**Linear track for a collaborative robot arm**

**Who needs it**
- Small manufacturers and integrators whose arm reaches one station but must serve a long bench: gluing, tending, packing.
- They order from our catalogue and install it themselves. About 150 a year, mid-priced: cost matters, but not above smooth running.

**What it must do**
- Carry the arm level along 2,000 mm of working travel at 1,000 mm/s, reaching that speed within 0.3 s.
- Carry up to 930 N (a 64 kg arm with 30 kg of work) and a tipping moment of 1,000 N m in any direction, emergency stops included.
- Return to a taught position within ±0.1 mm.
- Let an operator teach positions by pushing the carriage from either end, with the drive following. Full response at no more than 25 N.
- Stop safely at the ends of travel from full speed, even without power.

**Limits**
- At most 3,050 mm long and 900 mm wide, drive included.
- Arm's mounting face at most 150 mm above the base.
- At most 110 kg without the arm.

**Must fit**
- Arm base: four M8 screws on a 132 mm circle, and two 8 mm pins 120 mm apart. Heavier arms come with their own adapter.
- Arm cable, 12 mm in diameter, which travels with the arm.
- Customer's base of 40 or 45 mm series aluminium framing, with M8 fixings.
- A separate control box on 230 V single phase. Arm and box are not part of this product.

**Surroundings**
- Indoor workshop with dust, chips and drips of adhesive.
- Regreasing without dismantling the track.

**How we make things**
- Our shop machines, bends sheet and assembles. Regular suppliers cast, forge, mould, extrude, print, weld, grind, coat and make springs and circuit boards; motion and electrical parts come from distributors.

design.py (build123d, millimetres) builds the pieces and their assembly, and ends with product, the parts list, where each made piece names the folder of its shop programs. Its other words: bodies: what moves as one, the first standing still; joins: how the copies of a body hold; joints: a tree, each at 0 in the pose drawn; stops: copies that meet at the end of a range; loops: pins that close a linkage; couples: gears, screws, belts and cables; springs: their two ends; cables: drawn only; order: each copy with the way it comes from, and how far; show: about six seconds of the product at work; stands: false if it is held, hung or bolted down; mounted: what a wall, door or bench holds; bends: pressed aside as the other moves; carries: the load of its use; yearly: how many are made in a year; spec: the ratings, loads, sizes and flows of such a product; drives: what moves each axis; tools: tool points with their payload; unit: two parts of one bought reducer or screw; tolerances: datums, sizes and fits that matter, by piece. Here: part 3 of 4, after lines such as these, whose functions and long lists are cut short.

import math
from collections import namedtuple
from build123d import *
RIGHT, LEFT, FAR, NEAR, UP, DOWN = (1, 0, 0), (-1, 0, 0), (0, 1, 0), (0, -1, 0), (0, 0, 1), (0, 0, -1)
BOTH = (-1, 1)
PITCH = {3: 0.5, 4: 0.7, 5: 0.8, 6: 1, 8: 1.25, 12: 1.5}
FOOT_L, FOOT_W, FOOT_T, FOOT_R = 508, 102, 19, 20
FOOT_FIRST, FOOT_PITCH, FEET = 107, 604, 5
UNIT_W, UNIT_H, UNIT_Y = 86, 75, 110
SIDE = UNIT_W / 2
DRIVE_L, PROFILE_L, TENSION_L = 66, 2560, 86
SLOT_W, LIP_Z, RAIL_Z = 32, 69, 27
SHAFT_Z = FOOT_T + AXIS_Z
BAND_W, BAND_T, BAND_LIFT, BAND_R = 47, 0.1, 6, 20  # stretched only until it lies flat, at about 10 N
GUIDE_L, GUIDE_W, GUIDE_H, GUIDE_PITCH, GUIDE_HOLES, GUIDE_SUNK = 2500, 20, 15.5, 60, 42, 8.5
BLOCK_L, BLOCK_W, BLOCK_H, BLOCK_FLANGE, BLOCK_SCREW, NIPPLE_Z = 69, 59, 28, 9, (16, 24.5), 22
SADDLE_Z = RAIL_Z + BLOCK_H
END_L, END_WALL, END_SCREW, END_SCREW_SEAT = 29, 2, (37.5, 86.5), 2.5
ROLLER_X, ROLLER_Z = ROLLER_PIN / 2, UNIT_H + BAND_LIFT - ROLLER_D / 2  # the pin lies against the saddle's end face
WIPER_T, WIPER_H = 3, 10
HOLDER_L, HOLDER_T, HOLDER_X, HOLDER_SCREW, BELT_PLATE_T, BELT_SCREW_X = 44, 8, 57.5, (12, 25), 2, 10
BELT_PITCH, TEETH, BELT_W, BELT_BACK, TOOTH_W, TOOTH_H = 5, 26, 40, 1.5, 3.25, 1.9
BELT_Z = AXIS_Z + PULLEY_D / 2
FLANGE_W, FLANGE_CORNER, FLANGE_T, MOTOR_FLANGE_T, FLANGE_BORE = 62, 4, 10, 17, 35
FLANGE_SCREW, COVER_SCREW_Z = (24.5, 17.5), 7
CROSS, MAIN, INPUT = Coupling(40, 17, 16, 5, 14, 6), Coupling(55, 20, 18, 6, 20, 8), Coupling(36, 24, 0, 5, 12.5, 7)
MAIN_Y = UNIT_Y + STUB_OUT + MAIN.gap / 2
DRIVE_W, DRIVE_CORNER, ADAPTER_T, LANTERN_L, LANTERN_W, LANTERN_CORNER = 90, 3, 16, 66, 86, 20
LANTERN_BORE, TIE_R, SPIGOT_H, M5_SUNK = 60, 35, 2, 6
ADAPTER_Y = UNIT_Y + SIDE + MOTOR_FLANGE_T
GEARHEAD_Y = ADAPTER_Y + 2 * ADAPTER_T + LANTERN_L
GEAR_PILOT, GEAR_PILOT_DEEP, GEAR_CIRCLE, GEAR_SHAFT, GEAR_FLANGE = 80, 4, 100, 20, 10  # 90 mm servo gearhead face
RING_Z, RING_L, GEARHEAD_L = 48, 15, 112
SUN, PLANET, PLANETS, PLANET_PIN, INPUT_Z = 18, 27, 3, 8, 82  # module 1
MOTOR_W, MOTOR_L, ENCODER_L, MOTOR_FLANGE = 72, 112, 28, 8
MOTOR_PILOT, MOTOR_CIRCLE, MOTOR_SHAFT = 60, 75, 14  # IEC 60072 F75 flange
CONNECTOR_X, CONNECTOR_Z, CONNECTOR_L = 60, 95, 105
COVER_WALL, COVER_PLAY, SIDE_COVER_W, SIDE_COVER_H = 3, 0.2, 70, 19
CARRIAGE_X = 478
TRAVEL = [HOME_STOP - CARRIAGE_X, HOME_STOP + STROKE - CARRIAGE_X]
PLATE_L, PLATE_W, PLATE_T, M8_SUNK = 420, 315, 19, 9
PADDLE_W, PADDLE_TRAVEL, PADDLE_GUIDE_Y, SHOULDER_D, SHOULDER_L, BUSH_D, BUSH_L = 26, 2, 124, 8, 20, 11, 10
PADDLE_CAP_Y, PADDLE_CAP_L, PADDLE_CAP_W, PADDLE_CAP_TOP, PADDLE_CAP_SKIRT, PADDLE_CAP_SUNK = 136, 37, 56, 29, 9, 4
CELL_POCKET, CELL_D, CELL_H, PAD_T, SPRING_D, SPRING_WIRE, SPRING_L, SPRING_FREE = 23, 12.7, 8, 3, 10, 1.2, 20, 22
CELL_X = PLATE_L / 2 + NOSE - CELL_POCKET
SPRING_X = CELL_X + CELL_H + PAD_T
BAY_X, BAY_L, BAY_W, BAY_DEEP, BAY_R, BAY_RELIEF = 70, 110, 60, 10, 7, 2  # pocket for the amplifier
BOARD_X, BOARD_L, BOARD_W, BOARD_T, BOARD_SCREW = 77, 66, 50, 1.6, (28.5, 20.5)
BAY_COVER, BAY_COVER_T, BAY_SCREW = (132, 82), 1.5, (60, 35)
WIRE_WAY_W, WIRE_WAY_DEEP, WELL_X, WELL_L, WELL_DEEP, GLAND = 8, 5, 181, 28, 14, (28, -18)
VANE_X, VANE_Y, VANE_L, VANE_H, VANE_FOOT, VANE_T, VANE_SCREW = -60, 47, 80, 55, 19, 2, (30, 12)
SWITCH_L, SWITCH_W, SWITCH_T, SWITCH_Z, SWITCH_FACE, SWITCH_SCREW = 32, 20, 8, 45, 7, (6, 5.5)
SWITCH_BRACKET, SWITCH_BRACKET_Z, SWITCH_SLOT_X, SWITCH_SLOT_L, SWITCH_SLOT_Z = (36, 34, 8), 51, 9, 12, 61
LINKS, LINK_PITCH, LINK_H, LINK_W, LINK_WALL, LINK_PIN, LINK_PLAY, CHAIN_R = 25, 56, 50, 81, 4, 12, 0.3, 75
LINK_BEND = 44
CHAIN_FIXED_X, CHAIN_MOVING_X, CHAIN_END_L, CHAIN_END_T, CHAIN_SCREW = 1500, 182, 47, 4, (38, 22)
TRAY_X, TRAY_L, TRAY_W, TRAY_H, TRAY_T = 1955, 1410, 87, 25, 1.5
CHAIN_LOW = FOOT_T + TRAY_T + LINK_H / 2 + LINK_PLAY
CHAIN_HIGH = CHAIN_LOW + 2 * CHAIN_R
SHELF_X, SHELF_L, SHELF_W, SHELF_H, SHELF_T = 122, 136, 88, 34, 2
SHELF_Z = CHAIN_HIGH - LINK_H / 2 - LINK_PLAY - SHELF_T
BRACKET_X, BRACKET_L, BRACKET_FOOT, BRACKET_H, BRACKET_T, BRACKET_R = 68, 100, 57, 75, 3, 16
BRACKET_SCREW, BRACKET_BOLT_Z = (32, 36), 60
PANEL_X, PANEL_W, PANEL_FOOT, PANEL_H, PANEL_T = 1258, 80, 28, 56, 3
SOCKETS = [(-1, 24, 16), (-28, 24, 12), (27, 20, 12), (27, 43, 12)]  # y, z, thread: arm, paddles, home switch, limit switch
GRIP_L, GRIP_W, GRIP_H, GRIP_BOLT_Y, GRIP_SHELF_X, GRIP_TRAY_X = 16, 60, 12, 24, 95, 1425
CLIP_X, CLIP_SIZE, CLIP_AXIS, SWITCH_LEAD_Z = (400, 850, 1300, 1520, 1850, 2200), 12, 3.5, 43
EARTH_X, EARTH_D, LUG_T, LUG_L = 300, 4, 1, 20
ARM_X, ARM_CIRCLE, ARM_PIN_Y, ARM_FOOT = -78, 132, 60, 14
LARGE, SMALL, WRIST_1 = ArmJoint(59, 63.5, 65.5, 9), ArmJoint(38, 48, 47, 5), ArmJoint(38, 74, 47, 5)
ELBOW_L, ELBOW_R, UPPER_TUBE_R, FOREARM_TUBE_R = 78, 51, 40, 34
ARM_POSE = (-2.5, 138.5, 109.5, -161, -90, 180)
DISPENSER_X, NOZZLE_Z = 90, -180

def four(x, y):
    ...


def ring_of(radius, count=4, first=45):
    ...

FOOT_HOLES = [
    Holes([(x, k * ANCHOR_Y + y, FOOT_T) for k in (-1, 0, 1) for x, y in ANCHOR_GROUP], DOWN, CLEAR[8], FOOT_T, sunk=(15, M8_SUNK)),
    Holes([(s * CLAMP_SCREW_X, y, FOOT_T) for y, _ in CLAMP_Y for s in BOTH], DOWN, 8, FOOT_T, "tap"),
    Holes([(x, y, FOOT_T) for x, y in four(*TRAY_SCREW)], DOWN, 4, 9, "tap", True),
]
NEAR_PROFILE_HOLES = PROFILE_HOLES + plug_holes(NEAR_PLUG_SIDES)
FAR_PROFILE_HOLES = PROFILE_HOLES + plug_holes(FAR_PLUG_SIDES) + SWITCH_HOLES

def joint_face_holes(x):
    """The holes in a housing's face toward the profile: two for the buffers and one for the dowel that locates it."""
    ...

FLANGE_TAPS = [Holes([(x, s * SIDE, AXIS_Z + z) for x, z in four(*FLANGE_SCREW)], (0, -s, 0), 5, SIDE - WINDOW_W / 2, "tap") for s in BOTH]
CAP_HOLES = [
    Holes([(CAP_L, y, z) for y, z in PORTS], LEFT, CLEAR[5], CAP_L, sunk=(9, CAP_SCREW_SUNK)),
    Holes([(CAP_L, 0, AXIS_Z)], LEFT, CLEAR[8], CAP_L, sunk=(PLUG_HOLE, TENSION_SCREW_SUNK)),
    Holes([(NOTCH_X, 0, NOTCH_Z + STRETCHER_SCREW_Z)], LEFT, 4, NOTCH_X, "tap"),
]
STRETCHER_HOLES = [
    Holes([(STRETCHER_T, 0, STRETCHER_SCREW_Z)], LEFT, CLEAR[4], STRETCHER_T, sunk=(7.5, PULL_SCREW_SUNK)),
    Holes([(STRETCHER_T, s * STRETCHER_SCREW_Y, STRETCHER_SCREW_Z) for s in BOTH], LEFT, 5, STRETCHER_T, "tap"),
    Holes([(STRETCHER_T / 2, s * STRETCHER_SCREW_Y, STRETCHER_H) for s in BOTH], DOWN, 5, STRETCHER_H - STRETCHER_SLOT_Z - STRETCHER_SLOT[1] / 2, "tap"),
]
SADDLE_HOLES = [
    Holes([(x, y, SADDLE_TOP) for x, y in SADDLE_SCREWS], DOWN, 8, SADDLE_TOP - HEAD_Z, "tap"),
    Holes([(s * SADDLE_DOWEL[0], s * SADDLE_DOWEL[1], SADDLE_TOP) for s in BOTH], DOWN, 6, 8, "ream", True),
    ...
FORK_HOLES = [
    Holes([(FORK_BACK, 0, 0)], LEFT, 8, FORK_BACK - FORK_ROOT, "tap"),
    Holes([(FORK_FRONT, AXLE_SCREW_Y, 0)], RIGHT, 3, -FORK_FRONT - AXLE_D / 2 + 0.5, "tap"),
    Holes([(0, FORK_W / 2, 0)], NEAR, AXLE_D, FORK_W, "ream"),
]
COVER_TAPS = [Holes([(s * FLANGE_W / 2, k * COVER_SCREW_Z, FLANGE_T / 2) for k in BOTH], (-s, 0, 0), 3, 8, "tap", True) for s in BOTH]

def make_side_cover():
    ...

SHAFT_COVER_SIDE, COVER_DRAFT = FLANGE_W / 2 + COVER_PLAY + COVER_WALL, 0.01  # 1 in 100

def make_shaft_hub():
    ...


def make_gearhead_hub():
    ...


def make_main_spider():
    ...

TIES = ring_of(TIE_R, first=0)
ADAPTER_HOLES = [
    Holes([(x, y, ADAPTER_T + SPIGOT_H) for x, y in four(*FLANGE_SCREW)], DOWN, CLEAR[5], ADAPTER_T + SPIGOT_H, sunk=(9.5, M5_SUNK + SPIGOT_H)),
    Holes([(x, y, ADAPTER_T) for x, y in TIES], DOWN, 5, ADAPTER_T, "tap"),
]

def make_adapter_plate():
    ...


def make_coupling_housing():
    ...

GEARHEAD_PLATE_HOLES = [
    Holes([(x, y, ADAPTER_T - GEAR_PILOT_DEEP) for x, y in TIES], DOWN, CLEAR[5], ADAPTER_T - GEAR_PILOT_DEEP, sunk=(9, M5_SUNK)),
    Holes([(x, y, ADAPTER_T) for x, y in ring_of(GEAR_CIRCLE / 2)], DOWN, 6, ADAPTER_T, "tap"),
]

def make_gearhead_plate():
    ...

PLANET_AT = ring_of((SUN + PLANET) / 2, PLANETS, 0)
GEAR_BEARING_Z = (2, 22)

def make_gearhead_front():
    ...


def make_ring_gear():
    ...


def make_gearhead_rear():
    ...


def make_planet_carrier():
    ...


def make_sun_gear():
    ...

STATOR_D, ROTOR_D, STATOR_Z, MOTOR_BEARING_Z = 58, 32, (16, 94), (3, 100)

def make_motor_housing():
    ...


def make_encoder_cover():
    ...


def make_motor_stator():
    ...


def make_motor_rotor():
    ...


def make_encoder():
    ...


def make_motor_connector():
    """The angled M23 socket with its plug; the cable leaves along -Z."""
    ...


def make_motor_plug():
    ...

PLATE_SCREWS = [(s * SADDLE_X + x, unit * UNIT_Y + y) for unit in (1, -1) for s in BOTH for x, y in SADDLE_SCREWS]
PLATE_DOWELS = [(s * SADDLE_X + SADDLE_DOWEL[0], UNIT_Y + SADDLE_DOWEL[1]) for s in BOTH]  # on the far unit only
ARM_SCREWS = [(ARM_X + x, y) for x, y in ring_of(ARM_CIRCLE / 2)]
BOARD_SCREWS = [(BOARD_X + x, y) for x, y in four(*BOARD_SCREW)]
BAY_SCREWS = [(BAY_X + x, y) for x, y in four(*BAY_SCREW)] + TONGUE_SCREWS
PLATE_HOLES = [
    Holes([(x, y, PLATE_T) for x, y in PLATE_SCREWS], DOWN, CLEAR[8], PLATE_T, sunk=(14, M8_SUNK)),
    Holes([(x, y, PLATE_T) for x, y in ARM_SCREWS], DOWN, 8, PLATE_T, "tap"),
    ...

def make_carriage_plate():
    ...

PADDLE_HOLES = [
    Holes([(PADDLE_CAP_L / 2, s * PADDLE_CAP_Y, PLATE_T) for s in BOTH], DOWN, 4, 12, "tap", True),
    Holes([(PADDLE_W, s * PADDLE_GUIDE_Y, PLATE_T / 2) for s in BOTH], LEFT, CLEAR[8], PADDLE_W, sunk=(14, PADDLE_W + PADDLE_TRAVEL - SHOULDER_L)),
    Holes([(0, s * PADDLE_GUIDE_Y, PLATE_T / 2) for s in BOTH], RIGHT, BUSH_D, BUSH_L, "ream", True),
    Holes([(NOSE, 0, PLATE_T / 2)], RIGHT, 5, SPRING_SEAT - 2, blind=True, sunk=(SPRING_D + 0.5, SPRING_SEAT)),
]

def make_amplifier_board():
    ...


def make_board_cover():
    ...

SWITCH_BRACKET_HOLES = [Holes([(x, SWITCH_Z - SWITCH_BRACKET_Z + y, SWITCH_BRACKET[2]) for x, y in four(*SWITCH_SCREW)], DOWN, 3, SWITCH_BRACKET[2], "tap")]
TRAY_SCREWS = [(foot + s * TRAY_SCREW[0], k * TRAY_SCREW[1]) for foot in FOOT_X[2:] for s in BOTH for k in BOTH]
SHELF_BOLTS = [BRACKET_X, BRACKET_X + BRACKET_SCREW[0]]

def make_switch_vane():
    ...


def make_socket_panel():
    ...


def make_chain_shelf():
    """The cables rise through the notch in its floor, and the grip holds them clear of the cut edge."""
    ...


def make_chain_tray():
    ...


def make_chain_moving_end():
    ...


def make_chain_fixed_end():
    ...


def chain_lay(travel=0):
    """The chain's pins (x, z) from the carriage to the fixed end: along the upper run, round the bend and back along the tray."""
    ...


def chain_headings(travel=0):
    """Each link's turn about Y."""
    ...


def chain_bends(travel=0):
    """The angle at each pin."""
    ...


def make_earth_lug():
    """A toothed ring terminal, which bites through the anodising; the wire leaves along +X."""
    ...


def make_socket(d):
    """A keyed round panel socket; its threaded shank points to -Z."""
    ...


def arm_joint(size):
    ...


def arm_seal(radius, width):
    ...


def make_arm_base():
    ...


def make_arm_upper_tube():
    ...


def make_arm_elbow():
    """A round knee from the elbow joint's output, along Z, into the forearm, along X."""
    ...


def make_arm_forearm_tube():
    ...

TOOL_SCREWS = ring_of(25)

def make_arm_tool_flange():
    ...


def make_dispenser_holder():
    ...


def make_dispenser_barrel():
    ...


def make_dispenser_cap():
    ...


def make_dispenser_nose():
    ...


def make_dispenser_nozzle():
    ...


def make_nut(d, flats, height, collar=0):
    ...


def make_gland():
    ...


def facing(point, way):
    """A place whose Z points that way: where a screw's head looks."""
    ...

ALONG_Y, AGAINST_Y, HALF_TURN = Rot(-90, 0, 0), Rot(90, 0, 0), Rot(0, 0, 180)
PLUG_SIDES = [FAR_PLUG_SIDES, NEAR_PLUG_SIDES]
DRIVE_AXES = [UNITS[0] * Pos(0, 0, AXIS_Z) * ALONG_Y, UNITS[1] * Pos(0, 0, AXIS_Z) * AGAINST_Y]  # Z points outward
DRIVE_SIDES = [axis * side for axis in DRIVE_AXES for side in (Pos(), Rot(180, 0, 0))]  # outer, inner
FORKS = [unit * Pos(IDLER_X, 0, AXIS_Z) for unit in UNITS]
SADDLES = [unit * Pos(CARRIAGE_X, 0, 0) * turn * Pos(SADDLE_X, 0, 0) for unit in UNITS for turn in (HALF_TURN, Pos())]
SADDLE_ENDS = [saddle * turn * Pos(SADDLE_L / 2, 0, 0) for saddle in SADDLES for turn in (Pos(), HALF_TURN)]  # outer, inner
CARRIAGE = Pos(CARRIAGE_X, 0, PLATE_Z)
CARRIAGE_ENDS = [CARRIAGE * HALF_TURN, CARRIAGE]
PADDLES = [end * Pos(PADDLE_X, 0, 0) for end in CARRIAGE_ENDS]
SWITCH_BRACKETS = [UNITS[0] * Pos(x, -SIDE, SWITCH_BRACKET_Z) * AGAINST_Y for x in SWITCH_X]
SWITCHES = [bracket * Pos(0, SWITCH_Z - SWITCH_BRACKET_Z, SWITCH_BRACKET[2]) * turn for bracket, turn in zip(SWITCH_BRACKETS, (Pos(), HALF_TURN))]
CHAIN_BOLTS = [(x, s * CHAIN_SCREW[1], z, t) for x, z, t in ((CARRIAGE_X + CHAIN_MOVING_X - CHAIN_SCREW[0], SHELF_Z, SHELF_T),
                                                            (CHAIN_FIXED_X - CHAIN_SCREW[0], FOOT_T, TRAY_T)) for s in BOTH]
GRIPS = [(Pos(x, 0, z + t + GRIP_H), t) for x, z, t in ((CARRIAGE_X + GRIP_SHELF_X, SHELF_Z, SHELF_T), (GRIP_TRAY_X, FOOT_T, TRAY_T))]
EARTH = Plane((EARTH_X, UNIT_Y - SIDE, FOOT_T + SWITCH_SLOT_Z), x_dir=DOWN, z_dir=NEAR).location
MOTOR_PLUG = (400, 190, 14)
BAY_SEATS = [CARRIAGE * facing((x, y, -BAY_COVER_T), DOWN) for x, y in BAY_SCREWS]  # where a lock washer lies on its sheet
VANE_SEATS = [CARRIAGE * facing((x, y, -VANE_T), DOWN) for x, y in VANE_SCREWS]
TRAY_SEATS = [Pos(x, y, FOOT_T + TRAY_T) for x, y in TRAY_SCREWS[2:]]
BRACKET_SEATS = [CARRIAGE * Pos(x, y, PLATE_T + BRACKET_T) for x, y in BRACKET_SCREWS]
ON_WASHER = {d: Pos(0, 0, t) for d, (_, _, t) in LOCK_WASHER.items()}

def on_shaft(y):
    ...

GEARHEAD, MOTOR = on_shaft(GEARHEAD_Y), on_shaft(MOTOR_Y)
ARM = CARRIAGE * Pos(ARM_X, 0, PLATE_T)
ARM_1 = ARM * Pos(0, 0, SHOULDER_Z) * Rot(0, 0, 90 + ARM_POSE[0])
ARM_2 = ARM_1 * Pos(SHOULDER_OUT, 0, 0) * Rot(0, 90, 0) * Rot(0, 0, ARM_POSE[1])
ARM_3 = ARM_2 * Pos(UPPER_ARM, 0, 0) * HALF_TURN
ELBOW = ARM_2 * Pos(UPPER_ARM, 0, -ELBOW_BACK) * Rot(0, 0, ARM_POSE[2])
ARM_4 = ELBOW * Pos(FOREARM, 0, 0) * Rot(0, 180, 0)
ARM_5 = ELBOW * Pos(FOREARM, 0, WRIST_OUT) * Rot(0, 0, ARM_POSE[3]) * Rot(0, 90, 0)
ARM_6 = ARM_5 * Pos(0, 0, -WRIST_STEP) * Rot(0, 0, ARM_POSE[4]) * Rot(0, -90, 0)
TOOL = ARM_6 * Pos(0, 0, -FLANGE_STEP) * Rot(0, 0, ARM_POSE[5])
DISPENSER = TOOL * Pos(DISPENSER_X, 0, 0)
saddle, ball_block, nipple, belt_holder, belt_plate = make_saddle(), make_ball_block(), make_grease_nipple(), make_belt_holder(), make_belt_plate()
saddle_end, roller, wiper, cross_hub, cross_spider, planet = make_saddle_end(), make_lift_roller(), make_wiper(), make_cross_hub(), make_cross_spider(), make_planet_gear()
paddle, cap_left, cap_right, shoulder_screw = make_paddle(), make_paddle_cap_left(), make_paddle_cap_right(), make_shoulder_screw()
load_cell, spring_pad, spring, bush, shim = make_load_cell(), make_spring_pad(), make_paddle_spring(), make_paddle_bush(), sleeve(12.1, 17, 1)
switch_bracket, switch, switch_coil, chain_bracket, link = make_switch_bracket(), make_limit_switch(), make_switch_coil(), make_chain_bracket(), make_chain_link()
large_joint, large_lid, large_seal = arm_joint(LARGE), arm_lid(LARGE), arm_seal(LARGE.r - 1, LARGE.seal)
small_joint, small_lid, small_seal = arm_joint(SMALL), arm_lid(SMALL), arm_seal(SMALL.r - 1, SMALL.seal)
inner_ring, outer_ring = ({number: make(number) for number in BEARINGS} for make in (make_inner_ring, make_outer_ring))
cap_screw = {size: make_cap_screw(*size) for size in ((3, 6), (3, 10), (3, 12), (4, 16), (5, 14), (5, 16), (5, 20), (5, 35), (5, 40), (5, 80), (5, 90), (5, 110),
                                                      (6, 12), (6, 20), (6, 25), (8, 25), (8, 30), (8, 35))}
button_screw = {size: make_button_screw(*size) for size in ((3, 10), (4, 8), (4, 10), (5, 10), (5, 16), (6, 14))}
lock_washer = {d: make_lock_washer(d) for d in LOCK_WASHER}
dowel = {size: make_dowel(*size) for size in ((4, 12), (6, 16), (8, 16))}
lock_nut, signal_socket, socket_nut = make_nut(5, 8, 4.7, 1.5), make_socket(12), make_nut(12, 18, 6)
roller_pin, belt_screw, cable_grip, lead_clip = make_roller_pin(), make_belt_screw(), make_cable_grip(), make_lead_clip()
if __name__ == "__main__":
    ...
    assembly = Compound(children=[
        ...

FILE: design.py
        *[facing((s * SHAFT_COVER_SIDE, y, SHAFT_Z + z), (s, 0, 0)) * button_screw[3, 10] for s in BOTH for y, z in four(UNIT_Y - SIDE - FLANGE_T / 2, COVER_SCREW_Z)],  # Cover screw
        DRIVE_SIDES[2] * Pos(-COVER_PLAY, 0, SIDE) * make_side_cover(),  # Side cover-1
        *[DRIVE_SIDES[2] * facing((SIDE_COVER_W / 2 - COVER_PLAY, s * COVER_SCREW_Z, SIDE + FLANGE_T / 2), RIGHT) * button_screw[3, 10] for s in BOTH],  # Cover screw

        on_shaft(ADAPTER_Y) * make_adapter_plate(),  # Adapter plate-1
        *[on_shaft(ADAPTER_Y + ADAPTER_T - M5_SUNK) * Pos(x, y, 0) * cap_screw[5, 40] for x, y in four(*FLANGE_SCREW)],  # Adapter screw
        on_shaft(MAIN_Y) * make_coupling_housing(),  # Coupling housing-1
        on_shaft(GEARHEAD_Y - ADAPTER_T) * make_gearhead_plate(),  # Gearhead plate-1
        *[GEARHEAD * Pos(x, y, -GEAR_PILOT_DEEP - M5_SUNK) * cap_screw[5, 80] for x, y in TIES],  # Tie screw
        on_shaft(MAIN_Y) * make_shaft_hub(),  # Shaft hub-1
        on_shaft(MAIN_Y) * make_main_spider(),  # Main spider-1
        on_shaft(MAIN_Y) * make_gearhead_hub(),  # Gearhead hub-1
        *[on_shaft(MAIN_Y) * facing((MAIN.offset, -MAIN.seat, s * (MAIN.gap + MAIN.hub) / 2), NEAR) * cap_screw[6, 20] for s in BOTH],  # Main hub screw
        GEARHEAD * make_gearhead_front(),  # Gearhead front-1
        GEARHEAD * Pos(0, 0, RING_Z) * make_ring_gear(),  # Ring gear-1
        GEARHEAD * make_gearhead_rear(),  # Gearhead rear-1
        GEARHEAD * make_planet_carrier(),  # Planet carrier-1
        *[GEARHEAD * Pos(0, 0, z) * inner_ring[6005] for z in GEAR_BEARING_Z],  # Gearhead bearing inner
        *[GEARHEAD * Pos(0, 0, z) * outer_ring[6005] for z in GEAR_BEARING_Z],  # Gearhead bearing outer
        *[GEARHEAD * Pos(x, y, RING_Z + 0.3) * planet for x, y in PLANET_AT],  # Planet gear
        GEARHEAD * make_sun_gear(),  # Sun gear-1
        GEARHEAD * facing((INPUT.offset, -INPUT.seat, INPUT_Z + INPUT.hub / 2), NEAR) * cap_screw[5, 16],  # Input hub screw-1
        *[GEARHEAD * Pos(x, y, GEAR_FLANGE) * cap_screw[6, 25] for x, y in ring_of(GEAR_CIRCLE / 2)],  # Gearhead screw
        MOTOR * make_motor_housing(),  # Motor housing-1
        MOTOR * make_motor_stator(),  # Motor stator-1
        MOTOR * make_motor_rotor(),  # Motor rotor-1
        *[MOTOR * Pos(0, 0, z) * inner_ring[6002] for z in MOTOR_BEARING_Z],  # Motor bearing inner
        *[MOTOR * Pos(0, 0, z) * outer_ring[6002] for z in MOTOR_BEARING_Z],  # Motor bearing outer
        MOTOR * Pos(0, 0, MOTOR_L) * make_encoder(),  # Encoder-1
        MOTOR * Pos(0, 0, MOTOR_L) * make_encoder_cover(),  # Encoder cover-1
        MOTOR * Pos(CONNECTOR_X, 0, CONNECTOR_Z) * make_motor_connector(),  # Motor connector-1
        *[MOTOR * Pos(x, y, MOTOR_FLANGE) * cap_screw[5, 20] for x, y in ring_of(MOTOR_CIRCLE / 2)],  # Motor screw
        facing(MOTOR_PLUG, RIGHT) * make_motor_plug(),  # Motor plug-1

        *[at * saddle for at in SADDLES],  # Saddle
        *[at * Pos(0, 0, RAIL_Z) * ball_block for at in SADDLES],  # Ball block
        *[at * facing((x, y, SADDLE_Z - BLOCK_FLANGE), DOWN) * cap_screw[5, 20] for at in SADDLES for x, y in four(*BLOCK_SCREW)],  # Block screw
        *[at * Plane((-BLOCK_L / 2, 0, RAIL_Z + NIPPLE_Z), x_dir=way, z_dir=LEFT).location * nipple for at, way in zip(SADDLES, (NEAR, FAR, FAR, NEAR))],  # Grease nipple
        *[at * Pos(HOLDER_X, 0, SADDLE_Z) * belt_holder for at in SADDLES],  # Belt holder
        *[at * facing((HOLDER_X + x, y, SADDLE_Z - HOLDER_T), DOWN) * cap_screw[5, 20] for at in SADDLES for x, y in four(*HOLDER_SCREW)],  # Holder screw
        *[at * Pos(HOLDER_X, 0, BELT_Z + BELT_BACK) * belt_plate for at in SADDLES],  # Belt plate
        *[at * Pos(HOLDER_X + s * BELT_SCREW_X, 0, BELT_Z + BELT_BACK + BELT_PLATE_T) * belt_screw for at in SADDLES for s in BOTH],  # Belt screw
        *[at * saddle_end for at in SADDLE_ENDS],  # Saddle end
        *[at * Pos(ROLLER_X, 0, ROLLER_Z) * ALONG_Y * roller for at in SADDLE_ENDS],  # Lift roller
        *[at * Pos(ROLLER_X, 0, ROLLER_Z) * ALONG_Y * roller_pin for at in SADDLE_ENDS],  # Roller pin
        *[at * Pos(END_L - END_WALL - WIPER_T, 0, UNIT_H + BAND_T + WIPER_H / 2) * Plane.YZ.location * wiper for at in SADDLE_ENDS],  # Wiper
        *[at * facing((END_SCREW_SEAT, s * END_SCREW[0], END_SCREW[1]), RIGHT) * cap_screw[3, 10] for at in SADDLE_ENDS for s in BOTH],  # Saddle end screw

        CARRIAGE * make_carriage_plate(),  # Carriage plate-1
        *[CARRIAGE * Pos(x, y, -8) * dowel[6, 16] for x, y in PLATE_DOWELS],  # Plate dowel
        *[CARRIAGE * Pos(x, y, PLATE_T - M8_SUNK) * cap_screw[8, 25] for x, y in PLATE_SCREWS],  # Plate screw
        *[at * facing((CELL_X, 0, PLATE_T / 2), RIGHT) * load_cell for at in CARRIAGE_ENDS],  # Load cell
        *[at * facing((CELL_X + CELL_H, 0, PLATE_T / 2), RIGHT) * spring_pad for at in CARRIAGE_ENDS],  # Spring pad
        *[at * facing((SPRING_X, 0, PLATE_T / 2), RIGHT) * spring for at in CARRIAGE_ENDS],  # Paddle spring
        *[at * paddle for at in PADDLES],  # Paddle
        *[at * facing((0, s * PADDLE_GUIDE_Y, PLATE_T / 2), RIGHT) * bush for at in PADDLES for s in BOTH],  # Paddle bush
        *[at * facing((-PADDLE_TRAVEL, s * PADDLE_GUIDE_Y, PLATE_T / 2), RIGHT) * shoulder_screw for at in PADDLES for s in BOTH],  # Shoulder screw
        *[at * Pos(0, PADDLE_CAP_Y, 0) * cap_left for at in PADDLES],  # Paddle cap left
        *[at * Pos(0, -PADDLE_CAP_Y, 0) * cap_right for at in PADDLES],  # Paddle cap right
        *[at * Pos(PADDLE_CAP_L / 2, s * PADDLE_CAP_Y, PADDLE_CAP_TOP - PADDLE_CAP_SUNK) * cap_screw[4, 16] for at in PADDLES for s in BOTH],  # Paddle cap screw
        CARRIAGE * Pos(BOARD_X, 0, BAY_DEEP) * Rot(180, 0, 0) * make_amplifier_board(),  # Amplifier board-1
        *[CARRIAGE * facing((x, y, BAY_DEEP - BOARD_T), DOWN) * cap_screw[3, 6] for x, y in BOARD_SCREWS],  # Board screw
        CARRIAGE * Pos(0, 0, -BAY_COVER_T) * make_board_cover(),  # Board cover-1
        *[at * lock_washer[3] for at in BAY_SEATS],  # Lock washer M3
        *[at * ON_WASHER[3] * button_screw[3, 10] for at in BAY_SEATS],  # Board cover screw
        CARRIAGE * Pos(*GLAND, PLATE_T) * make_gland(),  # Cable gland-1
        CARRIAGE * Pos(VANE_X, VANE_Y, 0) * Rot(0, 180, 0) * make_switch_vane(),  # Switch vane-1
        *[at * lock_washer[4] for at in VANE_SEATS],  # Lock washer M4
        *[at * ON_WASHER[4] * button_screw[4, 10] for at in VANE_SEATS],  # Vane screw

        *[at * switch_bracket for at in SWITCH_BRACKETS],  # Switch bracket
        *[at * Pos(s * SWITCH_SLOT_X, SWITCH_SLOT_Z - SWITCH_BRACKET_Z, SWITCH_BRACKET[2]) * cap_screw[4, 16] for at in SWITCH_BRACKETS for s in BOTH],  # Switch bracket screw
        *[at * switch for at in SWITCHES],  # Limit switch
        *[at * Pos(-SWITCH_FACE, 0, SWITCH_T) * switch_coil for at in SWITCHES],  # Switch coil
        *[at * Pos(SWITCH_SCREW[0], s * SWITCH_SCREW[1], SWITCH_T - 3) * cap_screw[3, 12] for at in SWITCHES for s in BOTH],  # Switch screw

        Pos(TRAY_X, 0, FOOT_T) * make_chain_tray(),  # Chain tray-1
        *[at * lock_washer[4] for at in TRAY_SEATS],  # Lock washer M4
        *[at * ON_WASHER[4] * button_screw[4, 8] for at in TRAY_SEATS],  # Tray screw
        Pos(PANEL_X, 0, FOOT_T + TRAY_T) * Rot(0, 0, -90) * make_socket_panel(),  # Socket panel-1
        *[Pos(x, y, FOOT_T + TRAY_T + PANEL_T) * button_screw[4, 10] for x, y in TRAY_SCREWS[:2]],  # Panel screw
        *[facing((PANEL_X, y, FOOT_T + TRAY_T + z), LEFT) * make_socket(d) for y, z, d in SOCKETS[:1]],  # Arm socket
        *[facing((PANEL_X + PANEL_T, y, FOOT_T + TRAY_T + z), RIGHT) * make_nut(d, 24, 8) for y, z, d in SOCKETS[:1]],  # Arm socket nut
        *[facing((PANEL_X, y, FOOT_T + TRAY_T + z), LEFT) * signal_socket for y, z, _ in SOCKETS[1:]],  # Signal socket
        *[facing((PANEL_X + PANEL_T, y, FOOT_T + TRAY_T + z), RIGHT) * socket_nut for y, z, _ in SOCKETS[1:]],  # Signal socket nut
        *[CARRIAGE * Pos(BRACKET_X, 0, PLATE_T) * turn * Pos(0, SHELF_W / 2, 0) * chain_bracket for turn in (HALF_TURN, Pos())],  # Chain bracket
        *[at * lock_washer[6] for at in BRACKET_SEATS],  # Lock washer M6
        *[at * ON_WASHER[6] * button_screw[6, 14] for at in BRACKET_SEATS],  # Bracket screw
        Pos(CARRIAGE_X + SHELF_X, 0, SHELF_Z) * make_chain_shelf(),  # Chain shelf-1
        *[CARRIAGE * facing((x, s * (SHELF_W / 2 + BRACKET_T), PLATE_T + BRACKET_BOLT_Z), (0, s, 0)) * button_screw[5, 16] for s in BOTH for x in SHELF_BOLTS],  # Shelf bolt
        *[CARRIAGE * facing((x, s * (SHELF_W / 2 - SHELF_T), PLATE_T + BRACKET_BOLT_Z), (0, -s, 0)) * lock_nut for s in BOTH for x in SHELF_BOLTS],  # Shelf nut
        Pos(CARRIAGE_X + CHAIN_MOVING_X, 0, CHAIN_HIGH) * make_chain_moving_end(),  # Chain moving end-1
        *[Pos(x, 0, z) * Rot(0, heading, 0) * link for (x, z), heading in zip(chain_lay(), chain_headings())],  # Chain link
        Pos(CHAIN_FIXED_X, 0, CHAIN_LOW) * Rot(0, 180, 0) * make_chain_fixed_end(),  # Chain fixed end-1
        *[Pos(x, y, z + t + CHAIN_END_T) * button_screw[5, 16] for x, y, z, t in CHAIN_BOLTS],  # Chain bolt
        *[facing((x, y, z), DOWN) * lock_nut for x, y, z, _ in CHAIN_BOLTS],  # Chain nut
        *[at * Rot(0, turn, 0) * cable_grip for at, _ in GRIPS for turn in (0, 180)],  # Cable grip
        *[at * Pos(0, s * GRIP_BOLT_Y, GRIP_H) * cap_screw[5, 35] for at, _ in GRIPS for s in BOTH],  # Grip bolt
        *[at * facing((0, s * GRIP_BOLT_Y, -GRIP_H - t), DOWN) * lock_nut for at, t in GRIPS for s in BOTH],  # Grip nut
        *[Pos(x, UNIT_Y - SIDE, SWITCH_LEAD_Z) * AGAINST_Y * lead_clip for x in CLIP_X],  # Lead clip
        EARTH * make_earth_lug(),  # Earth lug-1
        EARTH * Pos(0, 0, LUG_T) * button_screw[5, 10],  # Earth screw-1

        *[ARM * Pos(0, s * ARM_PIN_Y, -10) * dowel[8, 16] for s in BOTH],  # Arm dowel
        *[CARRIAGE * Pos(x, y, PLATE_T + ARM_FOOT) * cap_screw[8, 30] for x, y in ARM_SCREWS],  # Arm screw
        ARM * make_arm_base(),  # Arm base-1
        *[at * large_joint for at in (ARM_1, ARM_2, ARM_3)],  # Arm large joint
        *[at * large_lid for at in (ARM_1, ARM_2, ARM_3)],  # Arm large lid
        *[at * facing((0, 0, -LARGE.output), DOWN) * large_seal for at in (ARM_1, ARM_2, ARM_3)],  # Arm large ring
        *[at * facing((LARGE.branch, 0, 0), RIGHT) * large_seal for at in (ARM_2, ARM_3)],  # Arm large ring
        ARM_2 * facing((LARGE.branch + LARGE.seal, 0, 0), RIGHT) * make_arm_upper_tube(),  # Arm upper tube-1
        ELBOW * make_arm_elbow(),  # Arm elbow-1
        ELBOW * facing((ELBOW_L, 0, 0), RIGHT) * arm_seal(ELBOW_R + 0.5, LARGE.seal),  # Arm elbow ring-1
        ELBOW * facing((ELBOW_L + LARGE.seal, 0, 0), RIGHT) * make_arm_forearm_tube(),  # Arm forearm tube-1
        ARM_4 * arm_joint(WRIST_1),  # Arm wrist joint-1
        *[at * small_joint for at in (ARM_5, ARM_6)],  # Arm small joint
        *[at * small_lid for at in (ARM_4, ARM_5, ARM_6)],  # Arm small lid
        *[at * facing((0, 0, -size.output), DOWN) * small_seal for at, size in ((ARM_4, WRIST_1), (ARM_5, SMALL), (ARM_6, SMALL))],  # Arm small ring
        ARM_4 * facing((WRIST_1.branch, 0, 0), RIGHT) * small_seal,  # Arm small ring-4
        TOOL * make_arm_tool_flange(),  # Arm tool flange-1
        TOOL * make_dispenser_holder(),  # Dispenser holder-1
        *[TOOL * facing((x, y, -5), DOWN) * cap_screw[6, 12] for x, y in TOOL_SCREWS],  # Tool screw
        DISPENSER * Pos(0, 0, -54) * make_dispenser_barrel(),  # Dispenser barrel-1
        DISPENSER * Pos(0, 0, 122) * make_dispenser_cap(),  # Dispenser cap-1
        DISPENSER * Pos(0, 0, -54) * make_dispenser_nose(),  # Dispenser nose-1
        DISPENSER * Pos(0, 0, NOZZLE_Z) * make_dispenser_nozzle(),  # Dispenser nozzle-1
    ])

# ---------------------------------------------------------------- the product

def ids(name, count, group=0):
    """The names of one group of like copies: ids("Screw", 4, 1) are Screw-5 to Screw-8."""
    return [f"{name}-{group * count + k + 1}" for k in range(count)]


def every(**counts):
    return [copy for name, count in counts.items() for copy in ids(name.replace("_", " "), count)]


def point(place, x=0, y=0, z=0):
    return list((place * Pos(x, y, z)).position)


def way_of(place, way=UP):
    return [round(b - a, 6) for a, b in zip(point(place), point(place, *way))]


def back(way):
    return [-v for v in way]


def thread(d, start, way, length, male=False, pitch=None):
    return {"male": male, "d": d, "pitch": pitch or PITCH[d], "from": list(start), "to": [p + length * v for p, v in zip(start, way)]}


def tapped(table):
    taps = [(holes, holes.sunk[1] if holes.sunk else 0) for holes in table if holes.kind == "tap"]
    return [thread(holes.d, [u + sunk * v for u, v in zip(p, holes.along)], holes.along, holes.depth - sunk) for holes, sunk in taps for p in holes.at]


def hub_thread(size, z):
    return [thread(size.screw, (size.offset, 0.75, z), FAR, 2.5 * size.screw)]


ALLOY, EXTRUDED, SHEET, SHAFT_STEEL = "aluminium 6061-T6", "aluminium 6063-T6", "steel DC01", "steel C45"
SILVER, BLUE, DARK, ARM_GREY, ARM_BLUE = "aluminium", "#24389a plastic", "#514844 paint", "#a5a3a8 paint", "#c5dcee plastic"
MADE = {  # material, finish, holes
    "Foot": (ALLOY, SILVER, FOOT_HOLES),
    "Rail clamp": (EXTRUDED, SILVER, []),
    "Rail profile": (EXTRUDED, SILVER, NEAR_PROFILE_HOLES),
    "Switch rail profile": (EXTRUDED, SILVER, FAR_PROFILE_HOLES),
    "Drive housing": (EXTRUDED, SILVER, FLANGE_TAPS + joint_face_holes(DRIVE_L / 2)),
    "Tension housing": (EXTRUDED, SILVER, joint_face_holes(TENSION_L / 2)),
    "End cap": (ALLOY, "#24389a paint", CAP_HOLES),
    "Plug": ("TPE", "black plastic", []),
    "Band stretcher": ("free-cutting steel 11SMnPb30", "zinc steel", STRETCHER_HOLES),
    "Drive shaft": (SHAFT_STEEL, "blackened steel", []),
    "Driven shaft": (SHAFT_STEEL, "blackened steel", []),
    "Intermediate shaft": (SHAFT_STEEL, "blackened steel", []),
    "Idler axle": (SHAFT_STEEL, "blackened steel", []),
    "Drive pulley": (ALLOY, SILVER, []),
    "Idler": (ALLOY, SILVER, []),
    "Pulley collar": ("free-cutting steel 11SMnPb30", "blackened steel", []),
    "Tension fork": (ALLOY, SILVER, FORK_HOLES),
    "Motor flange": (ALLOY, SILVER, []),
    "Bearing flange": (ALLOY, SILVER, COVER_TAPS),
    "Shaft cover": ("ABS", BLUE, []),
    "Side cover": ("PA12", BLUE, []),
    "Adapter plate": (ALLOY, SILVER, ADAPTER_HOLES),
    "Coupling housing": (EXTRUDED, SILVER, []),
    "Gearhead plate": (ALLOY, SILVER, GEARHEAD_PLATE_HOLES),
    "Saddle": (ALLOY, SILVER, SADDLE_HOLES),
    "Belt holder": (ALLOY, SILVER, []),
    "Belt plate": ("spring steel", "blackened steel", []),
    "Saddle end": ("PA6", BLUE, []),
    "Lift roller": ("acetal (POM)", "white plastic", []),
    "Roller pin": ("stainless steel 303", "stainless steel", []),
    "Wiper": ("felt", "felt", []),
    "Carriage plate": (ALLOY, SILVER, PLATE_HOLES),
    "Paddle": (ALLOY, SILVER, PADDLE_HOLES),
    "Paddle bush": ("brass C360", "brass", []),
    "Paddle cap left": ("PA12", "#3560c4 plastic", []),
    "Paddle cap right": ("PA12", "#3560c4 plastic", []),
    "Spring pad": ("stainless steel 303", "stainless steel", []),
    "Paddle spring": ("stainless steel 304", "stainless steel", []),
    "Amplifier board": ("FR4", "green plastic", []),
    "Board cover": (SHEET, "zinc steel", []),
    "Switch vane": (SHEET, "zinc steel", []),
    "Switch bracket": (ALLOY, SILVER, SWITCH_BRACKET_HOLES),
    "Chain tray": ("aluminium 5052-H32", SILVER, []),
    "Socket panel": (SHEET, "zinc steel", []),
    "Chain bracket": (SHEET, "dark grey paint", []),
    "Chain shelf": (SHEET, "dark grey paint", []),
    "Cable grip": ("acetal (POM)", "black plastic", []),
}
STANDARD = {
    "Clamp screw": "ISO4762 M8x25", "Guide screw": "ISO4762 M5x14", "Drive end screw": "ISO4762 M5x90", "Support end screw": "ISO4762 M5x110",
    "Stretcher lock screw": "ISO4762 M4x16", "Stretcher jack screw": "ISO4026 M5x10", "Band screw": "ISO4026 M5x8", "Flange screw": "ISO4762 M5x20",
    "Axle screw": "ISO4026 M3x8", "Tension screw": "ISO4762 M8x35", "Cross hub screw": "ISO4762 M5x16", "Cover screw": "ISO7380 M3x10",
    "Adapter screw": "ISO4762 M5x40", "Tie screw": "ISO4762 M5x80", "Main hub screw": "ISO4762 M6x20", "Input hub screw": "ISO4762 M5x16",
    "Gearhead screw": "ISO4762 M6x25", "Motor screw": "ISO4762 M5x20", "Block screw": "ISO4762 M5x20", "Holder screw": "ISO4762 M5x20",
    "Earth screw": "ISO7380 M5x10", "Saddle end screw": "ISO4762 M3x10", "Plate screw": "ISO4762 M8x25", "Paddle cap screw": "ISO4762 M4x16",
    "Board screw": "ISO4762 M3x6", "Board cover screw": "ISO7380 M3x10", "Vane screw": "ISO7380 M4x10", "Switch bracket screw": "ISO4762 M4x16",
    "Switch screw": "ISO4762 M3x12", "Tray screw": "ISO7380 M4x8", "Panel screw": "ISO7380 M4x10", "Bracket screw": "ISO7380 M6x14",
    "Shelf bolt": "ISO7380 M5x16", "Shelf nut": "ISO7040 M5", "Chain bolt": "ISO7380 M5x16", "Chain nut": "ISO7040 M5",
    "Grip bolt": "ISO4762 M5x35", "Grip nut": "ISO7040 M5",
    "Arm screw": "ISO4762 M8x30", "Tool screw": "ISO4762 M6x12", "Arm socket nut": "ISO4035 M16x1.5", "Signal socket nut": "ISO4035 M12x1",
    "Housing dowel": "ISO2338 4x12", "Plate dowel": "ISO2338 6x16", "Arm dowel": "ISO2338 8x16", "Cable gland": "GLAND M12",
    "Shaft bearing inner": "BEARING 6004", "Shaft bearing outer": "BEARING 6004", "Idler bearing inner": "BEARING 6001", "Idler bearing outer": "BEARING 6001",
}
UR5E, CARTRIDGE = "UR5e collaborative arm with six servo joints, 48 V", "pneumatic cartridge dispenser with flange holder"  # both sold separately
BOUGHT = {  # what is ordered: {piece: (material, finish, grams, threads)}
    "ball guide size 20, rail 2500 with two flanged blocks EGW20CB": {
        "Guide rail": ("steel", "steel", 5200, []),
        "Ball block": ("steel", "steel", 320, [thread(6, (-BLOCK_L / 2, 0, NIPPLE_Z), RIGHT, 7)])},
    "grease nipple DIN 71412 C M6": {"Grease nipple": ("steel", "zinc steel", 7, [thread(6, (0, 0, 0), DOWN, 5, True)])},
    "timing belt S5M, 40 wide, steel cords, open length 5035": {"Belt": ("TPU", "black rubber", 800, [])},
    "cover band, slit and edged stainless spring strip 47 x 0.1": {"Cover band": ("stainless spring steel 301", "stainless steel", 102, [])},
    "self-adhesive magnet strip 4.8 x 2": {"Magnet strip": ("rubber", "black rubber", 90, [])},
    "polyurethane buffer 12 x 20, 95 Shore A, with M4 stud": {"Buffer": ("TPU", "black rubber", 4.5, [thread(4, (0, 0, 0), DOWN, 10, True)])},
    "parallel key DIN 6885 A 6 x 6 x 32": {"Key": ("steel", "steel", 9, [])},
    "circlip DIN 471 20 x 1.2": {"Circlip": ("spring steel", "blackened steel", 1.3, [])},
    "set screw with cone point ISO 4027 M6 x 12": {"Belt screw": ("steel", "zinc steel", 2, [thread(6, (0, 0, 1), UP, 9.75, True)])},
    "shim ring 12 x 17 x 1": {"Idler shim": ("steel", "steel", 1, [])},
    "serrated lock washer 3.2 x 5.5 x 0.45": {"Lock washer M3": ("spring steel", "zinc steel", 0.05, [])},
    "serrated lock washer 4.3 x 7 x 0.5": {"Lock washer M4": ("spring steel", "zinc steel", 0.09, [])},
    "serrated lock washer 6.4 x 10 x 0.7": {"Lock washer M6": ("spring steel", "zinc steel", 0.25, [])},
    "backlash-free jaw coupling size 19 with clamp hubs, 21 N m": {
        "Cross hub": ("aluminium", SILVER, 55, hub_thread(CROSS, -(CROSS.gap + CROSS.hub) / 2)),
        "Cross spider": ("TPU", "red plastic", 8, [])},
    "backlash-free jaw coupling size 24 with clamp hubs, 60 N m": {
        "Shaft hub": ("aluminium", SILVER, 135, hub_thread(MAIN, -(MAIN.gap + MAIN.hub) / 2)),
        "Gearhead hub": ("aluminium", SILVER, 130, hub_thread(MAIN, (MAIN.gap + MAIN.hub) / 2)),
        "Main spider": ("TPU", "red plastic", 20, [])},
    "planetary gearbox, 90 mm servo gearhead 5:1, 50 N m": {
        "Gearhead front": ("aluminium", DARK, 720, []),
        "Ring gear": ("steel", "#c8322b paint", 470, []),
        "Gearhead rear": ("aluminium", DARK, 880, [thread(5, (x, y, GEARHEAD_L), DOWN, 15) for x, y in ring_of(MOTOR_CIRCLE / 2)]),
        "Planet carrier": ("steel", "steel", 500, []),
        "Gearhead bearing inner": ("steel", "steel", 25, []),
        "Gearhead bearing outer": ("steel", "steel", 55, []),
        "Planet gear": ("steel", "steel", 57, []),
        "Sun gear": ("steel", "steel", 215, hub_thread(INPUT, INPUT_Z + INPUT.hub / 2))},
    "brushless servo motor, 72 mm, 230 V 900 W 2.8 N m, with encoder": {
        "Motor housing": ("aluminium", DARK, 750, []),
        "Motor stator": ("steel", "copper", 1250, []),
        "Motor rotor": ("steel", "steel", 640, []),
        "Motor bearing inner": ("steel", "steel", 10, []),
        "Motor bearing outer": ("steel", "steel", 20, []),
        "Encoder": ("PBT-GF30", "black plastic", 50, []),
        "Encoder cover": ("aluminium", DARK, 170, []),
        "Motor connector": ("zinc", "nickel", 160, [])},
    "M23 hybrid plug for power and feedback, 630 V 20 A": {"Motor plug": ("zinc", "nickel", 110, [])},
    "button load cell 50 N, 1 kOhm bridge, 5 V": {"Load cell": ("stainless steel 304", "stainless steel", 7, [])},
    "shoulder screw ISO 7379 8 x 20, M6": {"Shoulder screw": ("steel", "blackened steel", 15, [thread(6, (0, 0, 0), DOWN, 11, True)])},
    "inductive proximity switch, flat, 24 V PNP normally closed, 5 mm range": {
        "Limit switch": ("zinc", "black paint", 24, []),
        "Switch coil": ("PBT-GF30", "yellow plastic", 1, [])},
    "keyed panel socket M12, 5 poles, 60 V 4 A": {"Signal socket": ("brass", "nickel", 18, [thread(12, (0, 0, 0), DOWN, 14, True, 1)])},
    "keyed panel socket M16 for the arm's cable, 60 V 20 A": {"Arm socket": ("brass", "nickel", 35, [thread(16, (0, 0, 0), DOWN, 14, True, 1.5)])},
    "self-adhesive cable clip for 4 mm": {"Lead clip": ("PA6", "grey plastic", 0.4, [])},
    "toothed earth ring terminal M5, 4 mm2": {"Earth lug": ("brass", "nickel", 2, [])},
    "energy chain, pitch 56, radius 75, with end brackets": {
        "Chain link": ("PA6-GF30", "black plastic", 65, []),
        "Chain moving end": ("PA6-GF30", "black plastic", 35, []),
        "Chain fixed end": ("PA6-GF30", "black plastic", 35, [])},
    UR5E: {
        "Arm base": ("aluminium", SILVER, 1100, []),
        "Arm large joint": ("aluminium", ARM_GREY, 3700, []),
        "Arm large lid": ("ABS", ARM_BLUE, 80, []),
        "Arm large ring": ("aluminium", "black plastic", 120, []),
        "Arm upper tube": ("aluminium", SILVER, 900, []),
        "Arm elbow": ("aluminium", ARM_GREY, 1100, []),
        "Arm elbow ring": ("aluminium", "black plastic", 80, []),
        "Arm forearm tube": ("aluminium", SILVER, 650, []),
        "Arm wrist joint": ("aluminium", ARM_GREY, 1450, []),
        "Arm small joint": ("aluminium", ARM_GREY, 1300, []),
        "Arm small lid": ("ABS", ARM_BLUE, 35, []),
        "Arm small ring": ("aluminium", "black plastic", 40, []),
        "Arm tool flange": ("aluminium", SILVER, 500, [thread(6, (x, y, 0), UP, 9) for x, y in TOOL_SCREWS])},
    CARTRIDGE: {
        "Dispenser holder": ("aluminium", "black paint", 120, []),
        "Dispenser barrel": ("aluminium", SILVER, 550, []),
        "Dispenser cap": ("PA6", "black plastic", 130, []),
        "Dispenser nose": ("PA6", "black plastic", 60, []),
        "Dispenser nozzle": ("PP", "white plastic", 5, [])},
}


def piece_list():
    pieces = {name: {"folder": name.lower().replace(" ", "_"), "material": material, "finish": finish, "threads": tapped(holes)}
              for name, (material, finish, holes) in MADE.items()}
    pieces |= {name: {"bought": size, **({"finish": "zinc steel"} if name.endswith(("screw", "bolt")) else {})} for name, size in STANDARD.items()}
    for bought, parts in BOUGHT.items():
        for name, (material, finish, grams, threads) in parts.items():
            pieces[name] = {"bought": bought, "material": material, "finish": finish, "grams": grams, "threads": threads}
    for name in ("Cover band", "Circlip"):
        pieces[name]["flexible"] = True
    return pieces


PROFILES, SHAFTS = ["Switch rail profile-1", "Rail profile-1"], ["Drive shaft-1", "Driven shaft-1"]
GEARHEAD_PARTS = every(Gearhead_front=1, Ring_gear=1, Gearhead_rear=1, Planet_carrier=1, Gearhead_bearing_inner=2, Gearhead_bearing_outer=2, Planet_gear=PLANETS, Sun_gear=1)
MOTOR_PARTS = every(Motor_housing=1, Motor_stator=1, Motor_rotor=1, Motor_bearing_inner=2, Motor_bearing_outer=2, Encoder=1, Encoder_cover=1, Motor_connector=1)
DISPENSER_PARTS = [f"{name}-1" for name in BOUGHT[CARTRIDGE]]
ARM_LINKS = {
    "arm shoulder": ["Arm large joint-1", "Arm large lid-1", "Arm large ring-2"],
    "upper arm": ["Arm large joint-2", "Arm large lid-2", "Arm large ring-4", "Arm upper tube-1", "Arm large ring-5", "Arm large joint-3", "Arm large lid-3"],
    "forearm": ["Arm large ring-3", "Arm elbow-1", "Arm elbow ring-1", "Arm forearm tube-1", "Arm small ring-4", "Arm wrist joint-1", "Arm small lid-1"],
    "wrist 1 link": ["Arm small ring-1", "Arm small joint-1", "Arm small lid-2", "Arm small ring-2"],
    "wrist 2 link": ["Arm small joint-2", "Arm small lid-3"],
    "tool": ["Arm small ring-3", "Arm tool flange-1"],
}
ARM_PARTS = ["Arm base-1", "Arm large ring-1", *[copy for copies in ARM_LINKS.values() for copy in copies]]
ARM_AXES = [  # name, place, range, torque, the joint's case and its output
    ("base", ARM_1, [-360, 360], 150, ["Arm large joint-1", "Arm large ring-1"]),
    ("shoulder", ARM_2, [-360, 360], 150, ["Arm large joint-2", "Arm large ring-2"]),
    ("elbow", ARM_3, [-160 - ARM_POSE[2], 160 - ARM_POSE[2]], 150, ["Arm large joint-3", "Arm large ring-3"]),
    ("wrist 1", ARM_4, [-360, 360], 28, ["Arm wrist joint-1", "Arm small ring-1"]),
    ("wrist 2", ARM_5, [-360, 360], 28, ["Arm small joint-1", "Arm small joint-2"]),
    ("wrist 3", ARM_6, [-360, 360], 28, ["Arm small joint-2", "Arm small ring-3"]),
]
PADDLE_NAMES = ("home paddle", "far paddle")
BODIES = {
    "frame": ids("Foot", FEET),
    "carriage": every(Carriage_plate=1, Plate_dowel=2, Plate_screw=24, Saddle=4, Ball_block=4, Block_screw=16, Grease_nipple=4, Belt_holder=4, Holder_screw=16,
                      Belt_plate=4, Belt_screw=8, Saddle_end=8, Lift_roller=8, Roller_pin=8, Wiper=8, Saddle_end_screw=16, Load_cell=2, Spring_pad=2, Paddle_spring=2,
                      Shoulder_screw=4, Amplifier_board=1, Board_screw=4, Board_cover=1, Board_cover_screw=7, Cable_gland=1, Switch_vane=1, Vane_screw=2,
                      Chain_bracket=2, Bracket_screw=4, Chain_shelf=1, Shelf_bolt=4, Shelf_nut=4, Chain_moving_end=1, Chain_bolt=2, Chain_nut=2,
                      Lock_washer_M3=7, Lock_washer_M4=2, Lock_washer_M6=4, Cable_grip=2, Grip_bolt=2, Grip_nut=2, Arm_dowel=2, Arm_screw=4, Arm_base=1, Arm_large_ring=1),
    "shaft line": every(Drive_shaft=1, Driven_shaft=1, Key=2, Drive_pulley=2, Pulley_collar=4, Shaft_bearing_inner=4, Circlip=4, Intermediate_shaft=1, Cross_hub=4,
                        Cross_spider=2, Cross_hub_screw=4, Shaft_hub=1, Main_spider=1, Gearhead_hub=1, Main_hub_screw=2, Planet_carrier=1, Gearhead_bearing_inner=2),
    "rotor": every(Motor_rotor=1, Motor_bearing_inner=2, Sun_gear=1, Input_hub_screw=1),
    **{f"planet {k + 1}": ids("Planet gear", 1, k) for k in range(PLANETS)},
    **{f"idler {u + 1}": ids("Idler", 1, u) + ids("Idler bearing outer", 2, u) for u in range(2)},
    **{name: ids("Paddle", 1, k) + ids("Paddle bush", 2, k) + ids("Paddle cap left", 1, k) + ids("Paddle cap right", 1, k) + ids("Paddle cap screw", 2, k)
       for k, name in enumerate(PADDLE_NAMES)},
    **{f"link {k + 1}": ids("Chain link", 1, k) for k in range(LINKS)},
    **ARM_LINKS,
    "tool": ARM_LINKS["tool"] + DISPENSER_PARTS + ids("Tool screw", 4),
}


def hinge(name, on, moves, at, axis=FAR, **more):
    return {"name": name, "type": "hinge", "on": on, "moves": moves, "at": list(at), "axis": list(axis), **more}


CHAIN_PINS, CHAIN_BENDS = [[x, 0, z] for x, z in chain_lay()], chain_bends()
JOINTS = [
    {"name": "travel", "type": "slide", "on": "frame", "moves": "carriage", "at": [CARRIAGE_X, UNIT_Y, FOOT_T + RAIL_Z + GUIDE_H / 2], "axis": RIGHT, "range": TRAVEL},
    hinge("drive shaft", "frame", "shaft line", point(DRIVE_AXES[0])),
    hinge("motor", "frame", "rotor", point(MOTOR)),
    *[hinge(f"planet {k + 1}", "shaft line", f"planet {k + 1}", point(GEARHEAD, x, y, RING_Z + RING_L / 2)) for k, (x, y) in enumerate(PLANET_AT)],
    *[hinge(f"idler {u + 1}", "frame", f"idler {u + 1}", point(at)) for u, at in enumerate(FORKS)],
    *[{"name": name, "type": "slide", "on": "carriage", "moves": name, "at": point(at, z=PLATE_T / 2), "axis": way_of(at, LEFT), "range": [0, PADDLE_TRAVEL]}
      for name, at in zip(PADDLE_NAMES, PADDLES)],
    *[hinge(f"chain {k}", f"link {k + 1}" if k < LINKS else "frame", f"link {k}", CHAIN_PINS[k], NEAR,
            range=[-CHAIN_BENDS[k], LINK_BEND - CHAIN_BENDS[k]], limp=True) for k in range(LINKS, 0, -1)],
    *[hinge(name, on, moves, point(at), way_of(at), range=span) for (name, at, span, _, _), on, moves in zip(ARM_AXES, ["carriage", *ARM_LINKS], ARM_LINKS)],
]
# Dowels are a light drive fit, m6 in H7, drawn at their nominal size and shut in between two blind seats
JOINS = [
    *[[strip, PROFILES[u], "glue"] for u in range(2) for strip in ids("Magnet strip", 2, u)],
    *[[f"Cover band-{u + 1}", strip, "magnet"] for u in range(2) for strip in ids("Magnet strip", 2, u)],
    *[[pin, PROFILES[u], "press"] for u in range(2) for pin in ids("Housing dowel", 4, u) + ids("Plug", 2, u + 2)],
    *[[f"Plug-{k}", f"End cap-{k}", "press"] for k in range(1, 5)],
    *[[ring, SHAFTS[u], "press"] for u in range(2) for ring in ids("Shaft bearing inner", 2, u)],
    *[[ring, f"Idler-{u + 1}", "press"] for u in range(2) for ring in ids("Idler bearing outer", 2, u)],
    *[[hub, shaft, "clamp"] for hub, shaft in zip(ids("Cross hub", 4), (SHAFTS[0], "Intermediate shaft-1", "Intermediate shaft-1", SHAFTS[1]))],
    ["Shaft hub-1", SHAFTS[0], "clamp"], ["Gearhead hub-1", "Planet carrier-1", "clamp"], ["Sun gear-1", "Motor rotor-1", "clamp"],
    *[[f"Wiper-{k}", f"Saddle end-{k}", "glue"] for k in range(1, 9)],
    *[[clip, PROFILES[0], "glue"] for clip in ids("Lead clip", len(CLIP_X))],
    *[[f"Plate dowel-{k}", f"Saddle-{k}", "press"] for k in (1, 2)],
    *[[pin, "Carriage plate-1", "press"] for pin in ids("Arm dowel", 2)],
    *[[bush, f"Paddle-{k + 1}", "press"] for k in range(2) for bush in ids("Paddle bush", 2, k)],
]


def put(copies, way=None, travel=40, **more):
    copies = [copies] if isinstance(copies, str) else copies
    return {"put": copies, **({"from": list(way), "travel": travel} if way else {}), **more}


def built_aside(name, steps, way, travel):
    return [{"group": name, "steps": steps}, put("@" + name, way, travel)]


def saddle_steps(k):
    out = way_of(SADDLES[k], RIGHT)
    dowels = [put(ids("Plate dowel", 1, k), UP)] if k < len(PLATE_DOWELS) else []  # pressed in while the bare saddle lies on the anvil
    steps = [put(ids("Saddle", 1, k)), *dowels, put(ids("Ball block", 1, k), DOWN), put(ids("Block screw", 4, k), DOWN), put(ids("Grease nipple", 1, k), back(out), 70),
             put(ids("Belt plate", 1, k), DOWN), put(ids("Belt holder", 1, k), DOWN), put(ids("Holder screw", 4, k), DOWN)]
    for end, way in ((2 * k, out), (2 * k + 1, back(out))):
        roller = [put(ids("Roller pin", 1, end)), put(ids("Lift roller", 1, end), FAR, 70)]
        hood = [put(ids("Saddle end", 1, end)), put(ids("Wiper", 1, end), DOWN), *built_aside(f"roller {end + 1}", roller, back(way), 40)]
        steps += [*built_aside(f"saddle end {end + 1}", hood, way, 40), put(ids("Saddle end screw", 2, end), way, 50)]
    return steps


def drive_head_steps(u):
    out = way_of(DRIVE_AXES[u])
    steps = [put(ids("Drive housing", 1, u)), put(ids("Drive pulley", 1, u), LEFT, 70), put(ids("Pulley collar", 2, u), LEFT, 70),
             *built_aside(f"keyed shaft {u + 1}", [put(SHAFTS[u]), put(ids("Key", 1, u), RIGHT)], out, 130)]
    for side, way in ((2 * u, out), (2 * u + 1, back(out))):
        steps += [put(ids("Shaft bearing inner", 1, side) + ids("Shaft bearing outer", 1, side), way, 80), put(ids("Circlip", 1, side), way, 70)]
        if side:
            steps += [put(f"Bearing flange-{side}", way), put(ids("Flange screw", 4, side - 1), way, 50)]
    return [*steps, put(ids("Buffer", 2, 2 * u), RIGHT)]


def tension_fork_steps(u):
    wheel = [put(ids("Idler", 1, u))]
    for side, way in ((2 * u, FAR), (2 * u + 1, NEAR)):
        wheel.append(put(ids("Idler bearing inner", 1, side) + ids("Idler bearing outer", 1, side), way))
    return [put(ids("Tension fork", 1, u)), *built_aside(f"idler wheel {u + 1}", wheel, LEFT, 50), put(ids("Idler shim", 2, u), LEFT),
            put(ids("Idler axle", 1, u), FAR, 70), put(ids("Axle screw", 1, u), LEFT)]


def linear_unit_steps(u):
    steps = [put(PROFILES[u]), put(ids("Magnet strip", 2, u), UP), put(ids("Guide rail", 1, u), UP, 60), put(ids("Guide screw", GUIDE_HOLES, u), UP, 70),
             *built_aside(f"saddle {2 * u + 2}", saddle_steps(2 * u + 1), LEFT, 720), *built_aside(f"saddle {2 * u + 1}", saddle_steps(2 * u), LEFT, 460),
             put(ids("Housing dowel", 2, 2 * u), LEFT), put(ids("Housing dowel", 2, 2 * u + 1), RIGHT),
             *built_aside(f"drive head {u + 1}", drive_head_steps(u), LEFT, 40),
             *built_aside(f"tension head {u + 1}", [put(ids("Tension housing", 1, u)), put(ids("Buffer", 2, 2 * u + 1), LEFT)], RIGHT, 40),
             *built_aside(f"tension fork {u + 1}", tension_fork_steps(u), RIGHT, 100),
             put(ids("Belt", 1, u), in_place="threaded"), put(ids("Belt screw", 4, u), UP),
             put(ids("End cap", 1, 2 * u), LEFT), put(ids("Drive end screw", 4, u), LEFT, 110),
             put(ids("End cap", 1, 2 * u + 1), RIGHT), put(ids("Support end screw", 4, u), RIGHT, 130), put(ids("Tension screw", 1, u), RIGHT, 70),
             put(ids("Cover band", 1, u), in_place="threaded")]
    for end, way in ((2 * u, LEFT), (2 * u + 1, RIGHT)):
        steps += [put(ids("Band stretcher", 1, end), way), put(ids("Band screw", 2, end), UP), put(ids("Stretcher jack screw", 2, end), way),
                  put(ids("Stretcher lock screw", 1, end), way)]
    return [*steps, put(ids("Plug", 1, 2 * u), LEFT), *[put(plug, (0, s, 0)) for plug, s in zip(ids("Plug", 2, u + 2), PLUG_SIDES[u])]]


def clamp_steps(u, feet=range(FEET)):
    out = FAR if u == 0 else NEAR
    return [step for row, way in ((2 * u, out), (2 * u + 1, back(out)))
            for step in (put([ids("Rail clamp", FEET, row)[k] for k in feet], path=[[6 * v for v in way], [0, 0, 120]]),
                         put([screw for k in feet for screw in ids("Clamp screw", 2, FEET * row + k)], UP, 120))]


def plate_steps():
    steps = [put("Carriage plate-1"), put(ids("Arm dowel", 2), UP), put("Cable gland-1", UP)]
    for k, way in enumerate((LEFT, RIGHT)):
        steps += [put(ids("Load cell", 1, k), way), put(ids("Spring pad", 1, k), way), put(ids("Paddle spring", 1, k), way),
                  *built_aside(f"bushed paddle {k + 1}", [put(ids("Paddle", 1, k)), put(ids("Paddle bush", 2, k), back(way))], way, 40),
                  put(ids("Shoulder screw", 2, k), way, 50), put(ids("Paddle cap left", 1, k) + ids("Paddle cap right", 1, k), UP), put(ids("Paddle cap screw", 2, k), UP)]
    return [*steps, put("Amplifier board-1", DOWN), put(ids("Board screw", 4), DOWN), put("Board cover-1", DOWN),
            put(ids("Lock washer M3", len(BAY_SCREWS)), DOWN), put(ids("Board cover screw", len(BAY_SCREWS)), DOWN),
            put("Switch vane-1", DOWN), put(ids("Lock washer M4", 2), DOWN, 70), put(ids("Vane screw", 2), DOWN, 70)]


def grip_steps(k):
    return [put(f"Cable grip-{2 * k + 1}", UP), put(f"Cable grip-{2 * k + 2}", UP), put(ids("Grip bolt", 2, k), UP, 60), put(ids("Grip nut", 2, k), DOWN, 15)]


FIRST_CLAMPED = 1  # the foot beside the carriage, where the near unit is fixed before the plate goes on
# The track is built on trestles. Screws that have no lock nut or lock washer go in with medium threadlocker, but for the earth screw and those through plastic.
ORDER = [
    put(ids("Foot", FEET)),
    *built_aside("far unit", linear_unit_steps(0), UP, 100), *clamp_steps(0),
    put(ids("Switch bracket", 2), NEAR), put(ids("Switch bracket screw", 4), NEAR),
    *[put(ids("Limit switch", 1, k) + ids("Switch coil", 1, k), NEAR) for k in range(2)], put(ids("Switch screw", 4), NEAR),
    put(ids("Lead clip", len(CLIP_X)), NEAR), put("Earth lug-1", NEAR), put("Earth screw-1", NEAR),
    put(ids("Cross hub", 2) + ["Cross spider-1"], NEAR), put("Intermediate shaft-1", NEAR), put(ids("Cross hub", 2, 1) + ["Cross spider-2"], NEAR),
    {"group": "near unit", "steps": linear_unit_steps(1)}, put("@near unit", path=[[0, -25, 0], [0, 0, 120]]), *clamp_steps(1, [FIRST_CLAMPED]),
    *built_aside("plate", plate_steps(), UP, 80), put(ids("Plate screw", len(PLATE_SCREWS)), UP, 60),
    # The carriage is run up to each other foot before its clamps are tightened, so that it sets the near rail parallel to the far one.
    # The plate's screws in the near saddles are snug until then, and are tightened last.
    *clamp_steps(1, [k for k in range(FEET) if k != FIRST_CLAMPED]),
    put(["Plug-2", "Plug-4"], RIGHT),  # the belts are tensioned only now, when the plate ties each pair of saddles
    put(ids("Cross hub screw", 4), UP, 60),
    put("Shaft cover-1", UP, 60), put("Shaft cover-2", DOWN, 60), put(ids("Cover screw", 4), LEFT), put(ids("Cover screw", 4, 1), path=[[15, 0, 0], [0, 0, 80]]),
    put("Side cover-1", NEAR), put(ids("Cover screw", 2, 4), RIGHT, 20),
